**Background**

Workshops with compressors of 7.5 to 22 kW lose line pressure when several tools start at once, and water travels down the pipes with the air. They need an upright compressed air receiver tank to stand between the compressor and the shop's air line. It is sold bare. The installer adds the safety valve, gauge, drain valve and plugs. We expect to sell 3,000 a year.

**Goals**

- Give at least 800 litres of free air while the pressure falls by 2 bar.
- Let water settle, and keep no more than 100 ml after draining.
- Accept the supply from the left or the right, with the air leaving on the opposite side.
- Gauge and rating plate readable from one side, between 1.0 and 1.6 m above the floor.
- Works cost of 500 dollars or less.

**Constraints**

- Working pressure 13.8 bar (200 psi), to ASME Section VIII Division 1, with a water test at 1.3 times that.
- The pressure wall may lose 0.5 mm to rust and still be sound. The inside must be open to yearly inspection.
- Room: 750 x 750 mm of floor and 2,200 mm of height. Empty mass at most 180 kg.
- Main pipes are 2 NPT. Allow 1 kN of pipe load, level or downwards, on any one port at a time.
- The safety valve is 3/4 NPT and screws straight into the tank. The gauge is 1/4 NPT.
- The drain elbow is 3/4 NPT and needs 75 mm beneath its port. Threads follow ASME B1.20.1.
- Floor anchors: four, 90 degrees apart, 5/8 in or M16 with 50 mm washers, on a circle of 508 to 560 mm.
- One crane hook with a 1 t shackle lifts the empty tank. Allow twice its weight. It must hang within 10 degrees of plumb.
- Indoors, free of frost, on floors that are hosed down.

The designer's answer:

**How much air, and how wide a tank**

Free air released is volume times pressure drop, so 800 litres over 2 bar needs about 400 litres of tank. I aim for 470, which gives 470 x 2 = 940 litres.

Three limits fix the diameter: floor, height and wall. At the full 750 mm of floor, with ports standing 30 mm out on each side, the tank could be 690 mm across. A 508 mm tank would need a shell nearly 1.9 m long for just over 400 litres. With its heads, bosses and drain room it would stand about 2.3 m high, which is too tall. I take 610 mm outside and a 1,430 mm shell. The shell holds 404 litres and each head about 33.

**The wall: 5 mm, and no X-rays**

Pressure vessel steel P355 has a tensile strength of about 510 MPa. Divided by 3.5, that allows 146 MPa. Radiographing every seam costs money, so I accept a joint efficiency of 0.7, which leaves 102 MPa along the lengthwise weld.

- Needed wall: 1.38 x 300 / (102 - 0.8) = 4.1 mm.
- Hoop stress in 5 mm: 1.38 x 605 / (2 x 5) = 83 MPa.

A 4 mm plate falls short before any rust. A 6 mm plate adds a fifth to the 143 kg of shell and heads and takes the tank to about 189 kg, over the limit. So the wall is 5 mm, with 0.9 mm to lose. The 690 mm tank would need 4.6 mm and keep only 0.4 mm, so it loses.

Stainless steel would stop the rust. At roughly 4 dollars a kilogram, though, 160 kg costs 640 dollars before any work, against a 500 dollar aim. The inside stays bare steel and the outside is powder coated gloss black.

**Heads that can share the shell's plate**

A shallow dish, with a crown radius of one diameter and a knuckle of 6 percent, needs about 6.0 mm at 13.8 bar. I use the deeper 2:1 form, with a 550 mm crown and a 105 mm knuckle outside. Its need is 1.38 x 545 x 1.33 / (2 x 124) = 4.0 mm, at an efficiency of 0.85 for seamless plate without radiography.

Pressure pushes each head off with 1.38 x pi x 300² = 390 kN. Spread over the girth, that is 41 MPa.

The rim steps in to a lip that laps 20 mm inside the shell with 0.6 mm of play a side. The last 10 mm is coned in by 2.5 mm, so it enters a rolled shell that is slightly oval. The step stops the head at the right depth, and the groove it leaves takes the weld, with the lip as backing. The price is a narrow gutter behind the lower lip that holds some water.

Both heads are alike. They are spun from discs over one mandrel, which suits 6,000 a year without a pair of deep-drawing tools.

**Ports for either hand**

Air should cross the whole tank, so it enters low on one side and leaves high on the other. To allow either hand, each side gets a low and a high 2 NPT port, 450 and 1,580 mm above the floor. The spare pair is plugged, and its 55 mm bores serve for inspection.

All bosses are bought forged half couplings. The side boss is 76 mm across and passes through the wall, standing 30 mm out and 8 mm in, so it is welded on both faces. Its 77.5 mm hole removes 77.5 x 2.85 = 221 mm² of needed plate. The boss walls, at least 8 mm thick over 20 mm of useful length, put back more than 310 mm².

The safety valve port is at the top centre. The drain is at the bottom centre, where its boss ends 3 mm below the inner surface and the inner weld forms a funnel. The 1/4 NPT gauge port is at the rear, 1,450 mm up. The stainless rating plate sits on a steel bracket below it, centred at 1,200 mm.

**Standing on anchors wider than the dome allows**

Legs rising straight from the anchors would meet the lower head 254 to 280 mm from the axis. That is in the knuckle, which begins at 247 mm. A skirt 450 mm across meets the smooth crown instead and clears the anchor washers by 4 mm.

The anchors then lie outside the skirt, so something must reach out to them. A full ring of 5 mm plate would weigh nearly 6 kg. Four channel-shaped feet weigh about 2.5 kg together. Each has a slot of 20 x 46 mm that covers both anchor circles.

A 1 kN sideways pull at the upper port tips with 1.58 kN m. The tank's weight resists 0.38 kN m, and two anchors, 0.42 m from the tipping edge, take the rest at 1.4 kN each. In a bare 5 mm pad between its cheeks that gives 1,430 x 70 / 4 = 25 N m, or 144 MPa at the slot. Mild steel S235 would carry this.

The jet from a severed 2 in pipe is harsher, at about 3.7 kN. It pulls (3.7 x 1.58 - 0.38) / (2 x 0.42) = 6.5 kN on each of two anchors, which would put about 650 MPa in the bare pad. So a 10 mm anchor plate with the same slot lies on each pad, under the washer. Across its 56 mm it takes 6,500 x 56 / 4 = 91 N m, or 182 MPa beside the slot. The pad is left to bend only between plate and cheek, at about 98 MPa. The four plates weigh 1.1 kg.

On the other side the floor pushes up on each toe with 7.3 kN, 88 mm out from the skirt. That 0.64 kN m puts 57 MPa in the cheeks and 112 MPa in their 5 mm fillets. The installer's instructions ask for floor anchors that each hold 7 kN of pull with 1 kN of shear.

The skirt's lower edge is 12 mm above the floor, so wash water runs out. A rear opening of 152 x 102 mm lets the drain line through.

**One hook beside the safety valve**

The safety valve holds the top centre. Two lugs would hang the tank plumb but need a two-leg sling. One lug, tilted 10 degrees to the rear, puts its eye 100 mm off the axis and about 970 mm above the centre of mass, so the tank hangs 6 degrees off plumb. Twice the weight is 3.14 kN, taken as 3.2. Over 24 x 8 mm of steel beside the eye, that is 17 MPa.

**How the shop makes the pieces**

- Shell and skirt: laser cut flat with their openings, rolled and butt welded. The seams stay away from ports and opening.
- Feet: at 12,000 a year a progressive die pays, by an estimate of about 0.2 dollars a foot against laser and brake. It asks for a bend radius above the thickness and a slot clear of the bends.
- Lug, bracket, anchor plates and rating plate: laser cut. The bracket is then bent on a brake.

**Order of assembly**

1. Roll and weld the shell. Weld in its bosses outside and, through the open ends, inside.
2. Weld a boss into each head, and the lug onto the top one.
3. Chase the threads, clean the inside, push in the heads and weld the girth seams as the tank turns.
4. Weld an anchor plate into each foot. Weld the skirt to the lower head with four 150 mm runs, then the feet to the skirt.
5. Spot weld the rating plate to its bracket, and weld the bracket to the shell.
6. Test with water, dry, mask and coat.

**Check against the brief**

- Free air: met, 940 litres.
- Settling: met for drops of 0.1 mm, which fall at about 0.15 m/s. A 22 kW compressor gives some 4 m³ of free air a minute, which rises at 4 / (60 x 14.8 x 0.283) = 0.016 m/s.
- Water left: met, about 50 ml, nearly all behind the lower lip.
- Either hand: met.
- Reading height: met, gauge at 1,450 mm and plate from 1,157 to 1,243 mm.
- Cost: not shown. Steel, bosses, labour and coating must be priced before release. Bare carbon steel, no radiography, identical heads and stamped feet serve it.
- Pressure: shell met, 83 MPa against 102. The full code calculation and the 17.9 bar water test are still to be done.
- Rust allowance: shell met, 0.9 mm. Heads to be tested: they need at least 4.6 mm left after spinning. If they come out thinner, they need 6 mm discs, about 7 kg more.
- Inspection: met, through the spare ports.
- Room: met, 670 mm over the ports, 628 mm front to back, 1,945 mm over the lug.
- Mass: met, 160 kg.
- Pipe load: met at the feet. Local stress in the shell round a boss, and in the skirt beside a foot, is to be tested.
- Drain room: met, 106 mm.
- Port threads and anchors: met.
- Hosed floors: drainage met, 12 mm under the skirt. Rust protection is open: the gaps between the skirt's weld runs and beside the anchor plates must be sealed.
- Lifting: angle met at 6 degrees, eye met at 17 MPa against 146. The crown under the lug needs a proof lift.

Weak spots that need the buyer's consent, which isn't in yet:

- The gutter keeps the lower girth seam wet, so the wall must be measured there each year. If the buyer can't do that, the girth joint must change to one without a gutter.
- The feet lie under the tank. The installer marks the floor, moves the tank to drill, and puts it back.
- A float drain with its inlet on top needs the tank on a plinth.

One I don't accept: the jet from a severed 2 in pipe may fold the skirt beside a foot and let a charged tank topple. The feet and their welds hold, but each foot brings up to 0.64 kN m into a 5 mm wall near its free edge. Standing firm against the jet is therefore still missed. Before release the local bending of the skirt must be worked out, and a stiffening ring sized if the wall can't take it. The model has no such ring.

design.py (build123d, millimetres) builds the pieces and their assembly, and ends with product, the parts list, where each made piece names the folder of its shop programs. Its other words: bodies: what moves as one, the first standing still; joins: how the copies of a body hold; order: each copy with the way it comes from, and how far; yearly: how many are made in a year; spec: the ratings, loads, sizes and flows of such a product.

FILE: design.py
"""Vertical compressed air receiver: 120 gal class, 13.8 bar (200 psi), all welded."""
from collections import namedtuple
from math import acos, asin, atan, degrees, hypot, pi, sqrt, tan

from build123d import *


BAR = 13.8  # working pressure
WALL = 5  # shell, heads, skirt and feet
BACK = 90  # angle of the rear side, from +x

# Shell
TANK_R = 305
BORE_R = TANK_R - WALL
SHELL_Z = 300  # lower girth seam above the floor
SHELL_L = 1430  # the girth seams are drawn as their weld grooves, without the beads
SHELL_SEAM = 235  # angle of the lengthwise weld
BEAD_W, BEAD_H = 10, 0.2  # the butt welds of shell and skirt are nearly flush

# Heads: 2:1 form, with crown and knuckle radii of 0.9 and 0.17 diameters
CROWN_R = 550
KNUCKLE_R = 105
FLANGE_L = 18
STEP_L, STEP_R = 10, 11  # the rim steps in to a lip that backs the girth weld
LIP_L, LIP_PLAY = 20, 0.6  # play a side, for a spun lip in a rolled shell
LEAD_L, LEAD_IN = 10, 2.5  # the lip's coned end enters a shell that is 1% out of round
# The step lies where it stops and centres on the shell's inner edge
STEP_Z = STEP_R * tan(atan((WALL + LIP_PLAY) / STEP_L) / 2) - sqrt(LIP_PLAY * (2 * (STEP_R - WALL) - LIP_PLAY))
CROWN_Z = FLANGE_L - sqrt((CROWN_R - KNUCKLE_R) ** 2 - (TANK_R - KNUCKLE_R) ** 2)  # centre of the crown
KNUCKLE_ARC = degrees(acos((TANK_R - KNUCKLE_R) / (CROWN_R - KNUCKLE_R)))

# Bosses: forged half couplings, ASME B16.11, with full-form NPT threads to ASME B1.20.1
NPT_TAPER, NPT_DEPTH = 1 / 16, 0.8  # on the diameter; of the pitch
Coupling = namedtuple("Coupling", "size rating d length major pitch thread_l")  # the major diameter is at the mouth
SIDE = Coupling("2", 3000, 76, 43, 60.1, 25.4 / 11.5, 24)
END = Coupling("3/4", 3000, 35, 25.5, 26.6, 25.4 / 14, 18)
GAUGE = Coupling("1/4", 6000, 25, 17.5, 13.6, 25.4 / 18, 12)  # its heavy wall bears the weld's heat
CHAMFER = 1

# Side bosses stand through the shell: inlet, outlet and two inspection openings
SIDE_L = 30  # outside the shell; the rest leaves a land for the inner fillet
SIDE_HOLE, HOLE_RISE = 77.5, 0.7  # the boss goes in freely, and lies on the hole's lower edge for tacking
PORT_ANGLES = (180, 0)
PORT_INSET = 150  # from each girth seam
PORT_HEIGHTS = (PORT_INSET, SHELL_L - PORT_INSET)
SIDE_PORTS = [(angle, z) for z in PORT_HEIGHTS for angle in PORT_ANGLES]

# Crown bosses: safety valve above, drain below
END_HOLE = 35.4
END_SUNK = 2  # the boss ends within the wall, where the inner fillet forms a funnel
END_SEAT = CROWN_Z + sqrt(CROWN_R**2 - (END_HOLE / 2) ** 2)

# Gauge boss, above the data plate
GAUGE_PORT = (BACK, 1150)
GAUGE_HOLE = 19  # the boss sits on its rim, and the inner fillet lies in it
SHELL_HOLES = [((angle, z + HOLE_RISE), SIDE_HOLE) for angle, z in SIDE_PORTS] + [(GAUGE_PORT, GAUGE_HOLE)]

# Lifting lug, on the top head behind the safety valve
LUG_TILT = 10  # from the tank's axis
LUG_W, LUG_T = 80, 8
EYE_D, EYE_R, EYE_H = 26, 25, 28  # for a 1 t shackle

# Skirt
SKIRT_R = 225
SKIRT_Z = 12  # lower edge above the floor
SKIRT_H = SHELL_Z - SKIRT_Z - CROWN_Z - sqrt(CROWN_R**2 - (SKIRT_R - WALL) ** 2)
SKIRT_GIRTH = 2 * pi * (SKIRT_R - WALL / 2)
LAND_W = 94  # what a foot is welded to
RELIEF_L, RELIEF_H, RELIEF_R = 60, 30, 5  # the edge sweeps up beside each foot
ACCESS_W, ACCESS_H, ACCESS_Z = 152, 102, 75  # the installer's drain line runs out here to its valve

# Feet
FEET, FIRST_FOOT = 4, -45
FOOT_ANGLES = [FIRST_FOOT + k * 360 / FEET for k in range(FEET)]
FOOT_W, FOOT_REACH = 80, 310
FOOT_H, TOE_H, FOOT_LAND = 82, 38, 12
FOOT_BEND_R, CORNER_R = 6, 5
FOOT_ROOT = sqrt(SKIRT_R**2 - (FOOT_W / 2 - WALL) ** 2)  # where the cheeks meet the skirt
ANCHOR_W, ANCHOR_CIRCLES = 20, (508, 560)  # a slot for 5/8 in or M16 anchors on a 20 to 22 in circle
ANCHOR_PLATE_W, ANCHOR_PLATE_T = 56, 10  # stiffens the pad against the jet from a severed pipe
ANCHOR_PLATE_L = (ANCHOR_CIRCLES[1] - ANCHOR_CIRCLES[0]) / 2 + 50  # seats a 50 washer on either circle

# Data plate and its bracket, on the back
BRACKET_W, BRACKET_H, BRACKET_T = 140, 100, 2.5
BRACKET_FACE, BRACKET_Z = TANK_R + 15, 1200
BRACKET_ROOT = sqrt(TANK_R**2 - (BRACKET_W / 2 - BRACKET_T) ** 2)
PLATE_W, PLATE_H, PLATE_T = 120, 85, 1


def on_shell(angle, z):
    """A place on the shell's outside, with z pointing out."""
    return Rot(0, 0, angle) * Pos(TANK_R, 0, z) * Rot(0, 90, 0)


def welded_ring(radius, seam):
    """The section of a rolled plate, with the bead of its butt weld."""
    with BuildSketch() as ring:
        Circle(radius)
        with PolarLocations(radius - WALL / 2, 1, seam):
            Rectangle(WALL + 2 * BEAD_H, BEAD_W)
        Circle(radius - WALL, mode=Mode.SUBTRACT)
    return ring.sketch


def make_shell():
    with BuildPart() as shell:
        extrude(welded_ring(TANK_R, SHELL_SEAM), SHELL_L)
        for port, d in SHELL_HOLES:  # rolling closes a hole inside and opens it outside
            for depth in (0, 2 * WALL):
                with BuildSketch(Plane(on_shell(*port)).offset(-depth)):
                    Ellipse(d / 2, (TANK_R - depth) * tan(d / (TANK_R + BORE_R)))
            loft(mode=Mode.SUBTRACT)
    return shell.part


def head_inside():
    """A head's inside from lip to apex, as radius and height over the shell's end."""
    lip = BORE_R - LIP_PLAY - WALL
    with BuildLine() as inside:
        FilletPolyline((lip - LEAD_IN, -LIP_L), (lip, LEAD_L - LIP_L), (lip, STEP_Z),
                       (BORE_R, STEP_Z + STEP_L), (BORE_R, FLANGE_L), radius=STEP_R)
        CenterArc((TANK_R - KNUCKLE_R, FLANGE_L), KNUCKLE_R - WALL, 0, KNUCKLE_ARC)
        CenterArc((0, CROWN_Z), CROWN_R - WALL, KNUCKLE_ARC, 90 - KNUCKLE_ARC)
    return inside.wire()


def make_head():
    inside = head_inside()
    with BuildPart() as head:
        with BuildSketch(Plane.XZ):
            with BuildLine():
                add(inside)
                offset(amount=WALL, side=Side.RIGHT)
            make_face()
        revolve()
        Hole(END_HOLE / 2)
    return head.part


def half_coupling(coupling, sunk):
    """The mouth points up, and z = 0 is the outside of the plate."""
    mouth = coupling.major / 2
    end = mouth - coupling.thread_l * NPT_TAPER / 2
    with BuildPart() as boss:
        with BuildSketch(Plane.XY.offset(-sunk)):
            Circle(coupling.d / 2)
            Circle(end - NPT_DEPTH * coupling.pitch, mode=Mode.SUBTRACT)
        extrude(amount=coupling.length)
        with Locations((0, 0, coupling.length - sunk - coupling.thread_l / 2)):
            Cone(end, mouth, coupling.thread_l, mode=Mode.SUBTRACT)
        chamfer(boss.edges().group_by(Axis.Z)[-1].sort_by(SortBy.RADIUS)[-1], CHAMFER)
    return boss.part


def make_side_boss():
    return half_coupling(SIDE, SIDE.length - SIDE_L)


def make_crown_boss():
    return half_coupling(END, END_SUNK)


def make_gauge_boss():
    return half_coupling(GAUGE, 0)


def make_lifting_lug():
    """A flat eye whose foot follows the crown; the origin is the middle of the foot."""
    with BuildPart() as lug:
        with BuildSketch():
            with BuildLine():
                lean = 90 - degrees(atan(2 * EYE_H / LUG_W) + asin(EYE_R / hypot(LUG_W / 2, EYE_H)))
                top = CenterArc((0, EYE_H), EYE_R, lean, 180 - 2 * lean)
                Polyline(top @ 1, (-LUG_W / 2, 0), (-LUG_W / 2, -WALL), (LUG_W / 2, -WALL), (LUG_W / 2, 0), top @ 0)
            make_face()
            with Locations((0, -CROWN_R)):
                Circle(CROWN_R, mode=Mode.SUBTRACT)
            with Locations((0, EYE_H)):
                Circle(EYE_D / 2, mode=Mode.SUBTRACT)
        extrude(amount=LUG_T / 2, both=True)
    return lug.part


def skirt_cuts():
    """The right half of each cut-out in the flat skirt, with the angle of its middle round the tank."""
    end = (SKIRT_GIRTH / FEET - LAND_W) / 2
    with BuildSketch() as bay:
        with BuildLine():
            rise = TangentArc((end - RELIEF_L, 0), (end, RELIEF_H), tangent=(1, 0))
            Polyline(rise @ 1, (end, -WALL), (end - RELIEF_L, -WALL), rise @ 0)
        make_face()
        fillet(bay.vertices().sort_by(Axis.Y)[-1], RELIEF_R)
    with BuildSketch() as access:
        with Locations((0, ACCESS_Z)):
            SlotOverall(ACCESS_W, ACCESS_H)
        split(bisect_by=Plane.YZ)
    return [(access.face(), BACK)] + [(bay.face(), angle + 180 / FEET) for angle in FOOT_ANGLES]


def make_skirt():
    cuts = skirt_cuts()
    with BuildPart() as skirt:
        extrude(welded_ring(SKIRT_R, FIRST_FOOT), SKIRT_H)
        for half, angle in cuts:  # both ends of a cut-out stand square to the rolled wall
            end = half.bounding_box().max.X
            for x, outline in ((end, half), (-end, half.mirror(Plane.YZ))):
                with BuildSketch(Plane.YZ.rotated((0, 0, angle + 360 * x / SKIRT_GIRTH))):
                    with Locations((-x, 0)):
                        add(outline)
                extrude(amount=SKIRT_R + WALL, mode=Mode.SUBTRACT)
    return skirt.part


def make_foot():
    """A channel with sloping cheeks; the origin is on the tank's axis."""
    with BuildPart() as foot:
        with BuildSketch(Plane.YZ):
            with Locations((0, FOOT_H)):
                RectangleRounded(FOOT_W, 2 * FOOT_H, FOOT_BEND_R + WALL)
                RectangleRounded(FOOT_W - 2 * WALL, 2 * (FOOT_H - WALL), FOOT_BEND_R, mode=Mode.SUBTRACT)
        extrude(amount=FOOT_REACH)
        with BuildSketch(Plane.XZ) as cheek:
            Polygon((FOOT_ROOT, 0), (FOOT_REACH, 0), (FOOT_REACH, TOE_H),
                    (FOOT_ROOT + FOOT_LAND, FOOT_H), (FOOT_ROOT, FOOT_H), align=None)
            fillet([v for v in cheek.vertices() if v.X > FOOT_ROOT + 1 and v.Y > 1], CORNER_R)
        extrude(amount=FOOT_W, both=True, mode=Mode.INTERSECT)
        with BuildSketch():
            SlotCenterPoint((sum(ANCHOR_CIRCLES) / 4, 0), (ANCHOR_CIRCLES[1] / 2, 0), ANCHOR_W)
        extrude(amount=WALL, mode=Mode.SUBTRACT)
    return foot.part


def make_anchor_plate():
    """It lies on a foot's pad, with the same slot; the origin is on the tank's axis."""
    with BuildPart() as plate:
        with BuildSketch(Plane.XY.offset(WALL)):
            with Locations((sum(ANCHOR_CIRCLES) / 4, 0)):
                Rectangle(ANCHOR_PLATE_L, ANCHOR_PLATE_W)
            SlotCenterPoint((sum(ANCHOR_CIRCLES) / 4, 0), (ANCHOR_CIRCLES[1] / 2, 0), ANCHOR_W, mode=Mode.SUBTRACT)
        extrude(amount=ANCHOR_PLATE_T)
    return plate.part


def make_plate_bracket():
    """A channel with its face on z = 0 and its legs toward the shell."""
    with BuildPart() as bracket:
        with BuildSketch(Plane.XZ):
            with Locations((0, BRACKET_W / 2)):
                RectangleRounded(BRACKET_W, BRACKET_W, 2 * BRACKET_T)
            offset(amount=-BRACKET_T, mode=Mode.SUBTRACT)
        extrude(amount=BRACKET_H / 2, both=True)
        split(bisect_by=Plane.XY.offset(BRACKET_FACE - BRACKET_ROOT), keep=Keep.BOTTOM)
    return bracket.part


def make_data_plate():
    with BuildPart() as plate:
        with BuildSketch():
            RectangleRounded(PLATE_W, PLATE_H, CORNER_R)
        extrude(amount=PLATE_T)
    return plate.part


if __name__ == "__main__":
    head, side_boss, crown_boss, foot = make_head(), make_side_boss(), make_crown_boss(), make_foot()
    anchor_plate = make_anchor_plate()
    ends = [Pos(0, 0, SHELL_Z) * Rot(180, 0, 0), Pos(0, 0, SHELL_Z + SHELL_L)]
    back = Rot(0, 0, BACK) * Pos(BRACKET_FACE, 0, BRACKET_Z) * Plane.YZ.location
    crown = Pos(0, 0, CROWN_Z) * Rot(-LUG_TILT, 0, 0) * Pos(0, 0, CROWN_R) * Plane.YZ.location
    assembly = Compound(children=[
        Pos(0, 0, SHELL_Z) * make_shell(),  # Shell-1
        *[end * head for end in ends],  # Head
        *[Pos(0, 0, SHELL_Z) * on_shell(*port) * side_boss for port in SIDE_PORTS],  # Side boss
        Pos(0, 0, SHELL_Z) * on_shell(*GAUGE_PORT) * make_gauge_boss(),  # Gauge boss-1
        *[end * Pos(0, 0, END_SEAT) * crown_boss for end in ends],  # Crown boss
        ends[1] * crown * make_lifting_lug(),  # Lifting lug-1
        Pos(0, 0, SKIRT_Z) * make_skirt(),  # Skirt-1
        *[Rot(0, 0, angle) * foot for angle in FOOT_ANGLES],  # Foot
        *[Rot(0, 0, angle) * anchor_plate for angle in FOOT_ANGLES],  # Anchor plate
        back * Rot(180, 0, 0) * make_plate_bracket(),  # Plate bracket-1
        back * make_data_plate(),  # Data plate-1
    ])


def bought_boss(coupling, sunk, grams):
    face = coupling.length - sunk
    return {"bought": f"half coupling {coupling.size} NPT, ASME B16.11 class {coupling.rating}, forged SA-105",
            "material": VESSEL_STEEL, "finish": BLACK, "grams": grams,
            "threads": [{"male": False, "d": coupling.major, "pitch": coupling.pitch, "taper": "1:16",
                         "from": [0, 0, face], "to": [0, 0, face - coupling.thread_l]}]}


VESSEL_STEEL, MILD_STEEL, STAINLESS = "pressure vessel steel P355", "mild steel S235", "stainless steel 304"
BLACK = "gloss black paint"  # powder on the outside only; the inside and the threads stay bare
side_bosses = [f"Side boss-{k + 1}" for k in range(len(SIDE_PORTS))]
feet = [f"Foot-{k + 1}" for k in range(FEET)]
anchor_plates = [f"Anchor plate-{k + 1}" for k in range(FEET)]
mouth = TANK_R + SIDE_L - WALL
inlet, outlet = [-mouth, 0, SHELL_Z + PORT_HEIGHTS[0]], [mouth, 0, SHELL_Z + PORT_HEIGHTS[1]]
drain = [0, 0, SHELL_Z - END_SEAT + END_SUNK - END.length + WALL]

product = {
    "name": "Vertical compressed air receiver",
    "yearly": 3000,
    "pieces": {
        "Shell": {"folder": "shell", "material": VESSEL_STEEL, "finish": BLACK},
        "Head": {"folder": "head", "material": VESSEL_STEEL, "finish": BLACK},
        "Side boss": bought_boss(SIDE, SIDE.length - SIDE_L, 650),
        "Crown boss": bought_boss(END, END_SUNK, 95),
        "Gauge boss": bought_boss(GAUGE, 0, 50),
        "Lifting lug": {"folder": "lifting_lug", "material": VESSEL_STEEL, "finish": BLACK},
        "Skirt": {"folder": "skirt", "material": MILD_STEEL, "finish": BLACK},
        "Foot": {"folder": "foot", "material": MILD_STEEL, "finish": BLACK},
        "Anchor plate": {"folder": "anchor_plate", "material": MILD_STEEL, "finish": BLACK},
        "Plate bracket": {"folder": "plate_bracket", "material": MILD_STEEL, "finish": BLACK},
        "Data plate": {"folder": "data_plate", "material": STAINLESS, "finish": "stainless steel"},
    },
    "bodies": {"tank": ["Shell-1"]},  # one weldment; it stands free as sold, and is anchored by its feet in use
    "joins": [  # shell and skirt are each closed by a butt weld of their own when rolled
        *[[f"Head-{k}", "Shell-1", "weld"] for k in (1, 2)],  # submerged arc, filling the groove over the lip (ASME VIII UW-13.1)
        # Bosses: MAG fillets all round on both sides, before the heads go on; a taper tap then chases each thread
        *[[boss, "Shell-1", "weld"] for boss in side_bosses],  # 5 outside, 4 inside
        *[[f"Crown boss-{k}", f"Head-{k}", "weld"] for k in (1, 2)],  # 5 outside, 3 inside
        ["Gauge boss-1", "Shell-1", "weld"],  # 4 outside, 3 inside
        ["Lifting lug-1", "Head-2", "weld"],  # MAG fillet 5, all round
        ["Skirt-1", "Head-1", "weld"],  # MAG fillet 5, a run of 150 above each foot
        *[[name, "Skirt-1", "weld"] for name in feet],  # MAG fillets 5 on both cheeks; the pad lies below the skirt's edge
        *[[plate, name, "weld"] for plate, name in zip(anchor_plates, feet)],  # MAG fillets 4 at both ends, before the foot goes on
        ["Plate bracket-1", "Shell-1", "weld"],  # MAG fillets
        ["Data plate-1", "Plate bracket-1", "weld"],  # spot welds
    ],
    "order": [
        {"group": "bottom", "steps": [{"put": ["Head-1"]}, {"put": ["Crown boss-1"], "from": [0, 0, -1], "travel": 40}]},
        {"group": "top", "steps": [{"put": ["Head-2"]}, {"put": ["Crown boss-2", "Lifting lug-1"], "from": [0, 0, 1], "travel": 40}]},
        *[{"group": f"foot{k}", "steps": [{"put": [name]}, {"put": [plate], "from": [0, 0, 1], "travel": 40}]}
          for k, (name, plate) in enumerate(zip(feet, anchor_plates))],
        {"group": "plate", "steps": [{"put": ["Plate bracket-1"]}, {"put": ["Data plate-1"], "from": [0, 1, 0], "travel": 30}]},
        {"put": ["Shell-1"]},
        {"put": side_bosses[0::2], "from": [-1, 0, 0], "travel": 60},
        {"put": side_bosses[1::2], "from": [1, 0, 0], "travel": 60},
        {"put": ["Gauge boss-1"], "from": [0, 1, 0], "travel": 30},
        {"put": ["@bottom"], "from": [0, 0, -1], "travel": 80},
        {"put": ["@top"], "from": [0, 0, 1], "travel": 80},
        {"put": ["Skirt-1"], "from": [0, 0, -1], "travel": 120},
        *[{"put": [f"@foot{k}"], "from": list(Vector(1, 0).rotate(Axis.Z, angle)), "travel": 40}
          for k, angle in enumerate(FOOT_ANGLES)],
        {"put": ["@plate"], "from": [0, 1, 0], "travel": 60},
    ],
    "spec": {
        "size": [2 * (TANK_R + SIDE_L), None, 1945],
        "grams": 160000,
        "mates": [*[[boss, "2 NPT"] for boss in side_bosses], *[[f"Crown boss-{k}", "3/4 NPT"] for k in (1, 2)],
                  ["Gauge boss-1", "1/4 NPT"]],
        "loads": [{"in": "Shell-1", "bar": BAR}, {"in": "Head-1", "bar": BAR}, {"in": "Head-2", "bar": BAR},
                  {"on": "Head-1", "newtons": 4700, "way": [0, 0, -1]},  # test water
                  {"on": "Side boss-4", "newtons": 1000, "way": [0, 0, -1]},  # weight of pipework
                  {"on": "Side boss-4", "newtons": 1000, "way": [-1, 0, 0]},  # its thrust, with the feet anchored
                  {"on": "Lifting lug-1", "newtons": 3200, "way": [0, 0, 1]},  # twice the empty weight
                  {"on": "Data plate-1", "newtons": 500, "way": [0, -1, 0]}],  # a hand's push
        # The installer's safety valve, gauge, plugs and drain valve shut the other ports and are not drawn
        "flows": [{"of": "air", "bar": BAR, "in": inlet, "out": outlet, "bore": 50},
                  {"of": "water", "bar": BAR, "in": inlet, "out": drain, "bore": 20}],  # condensate, which comes in with the air
    },
}
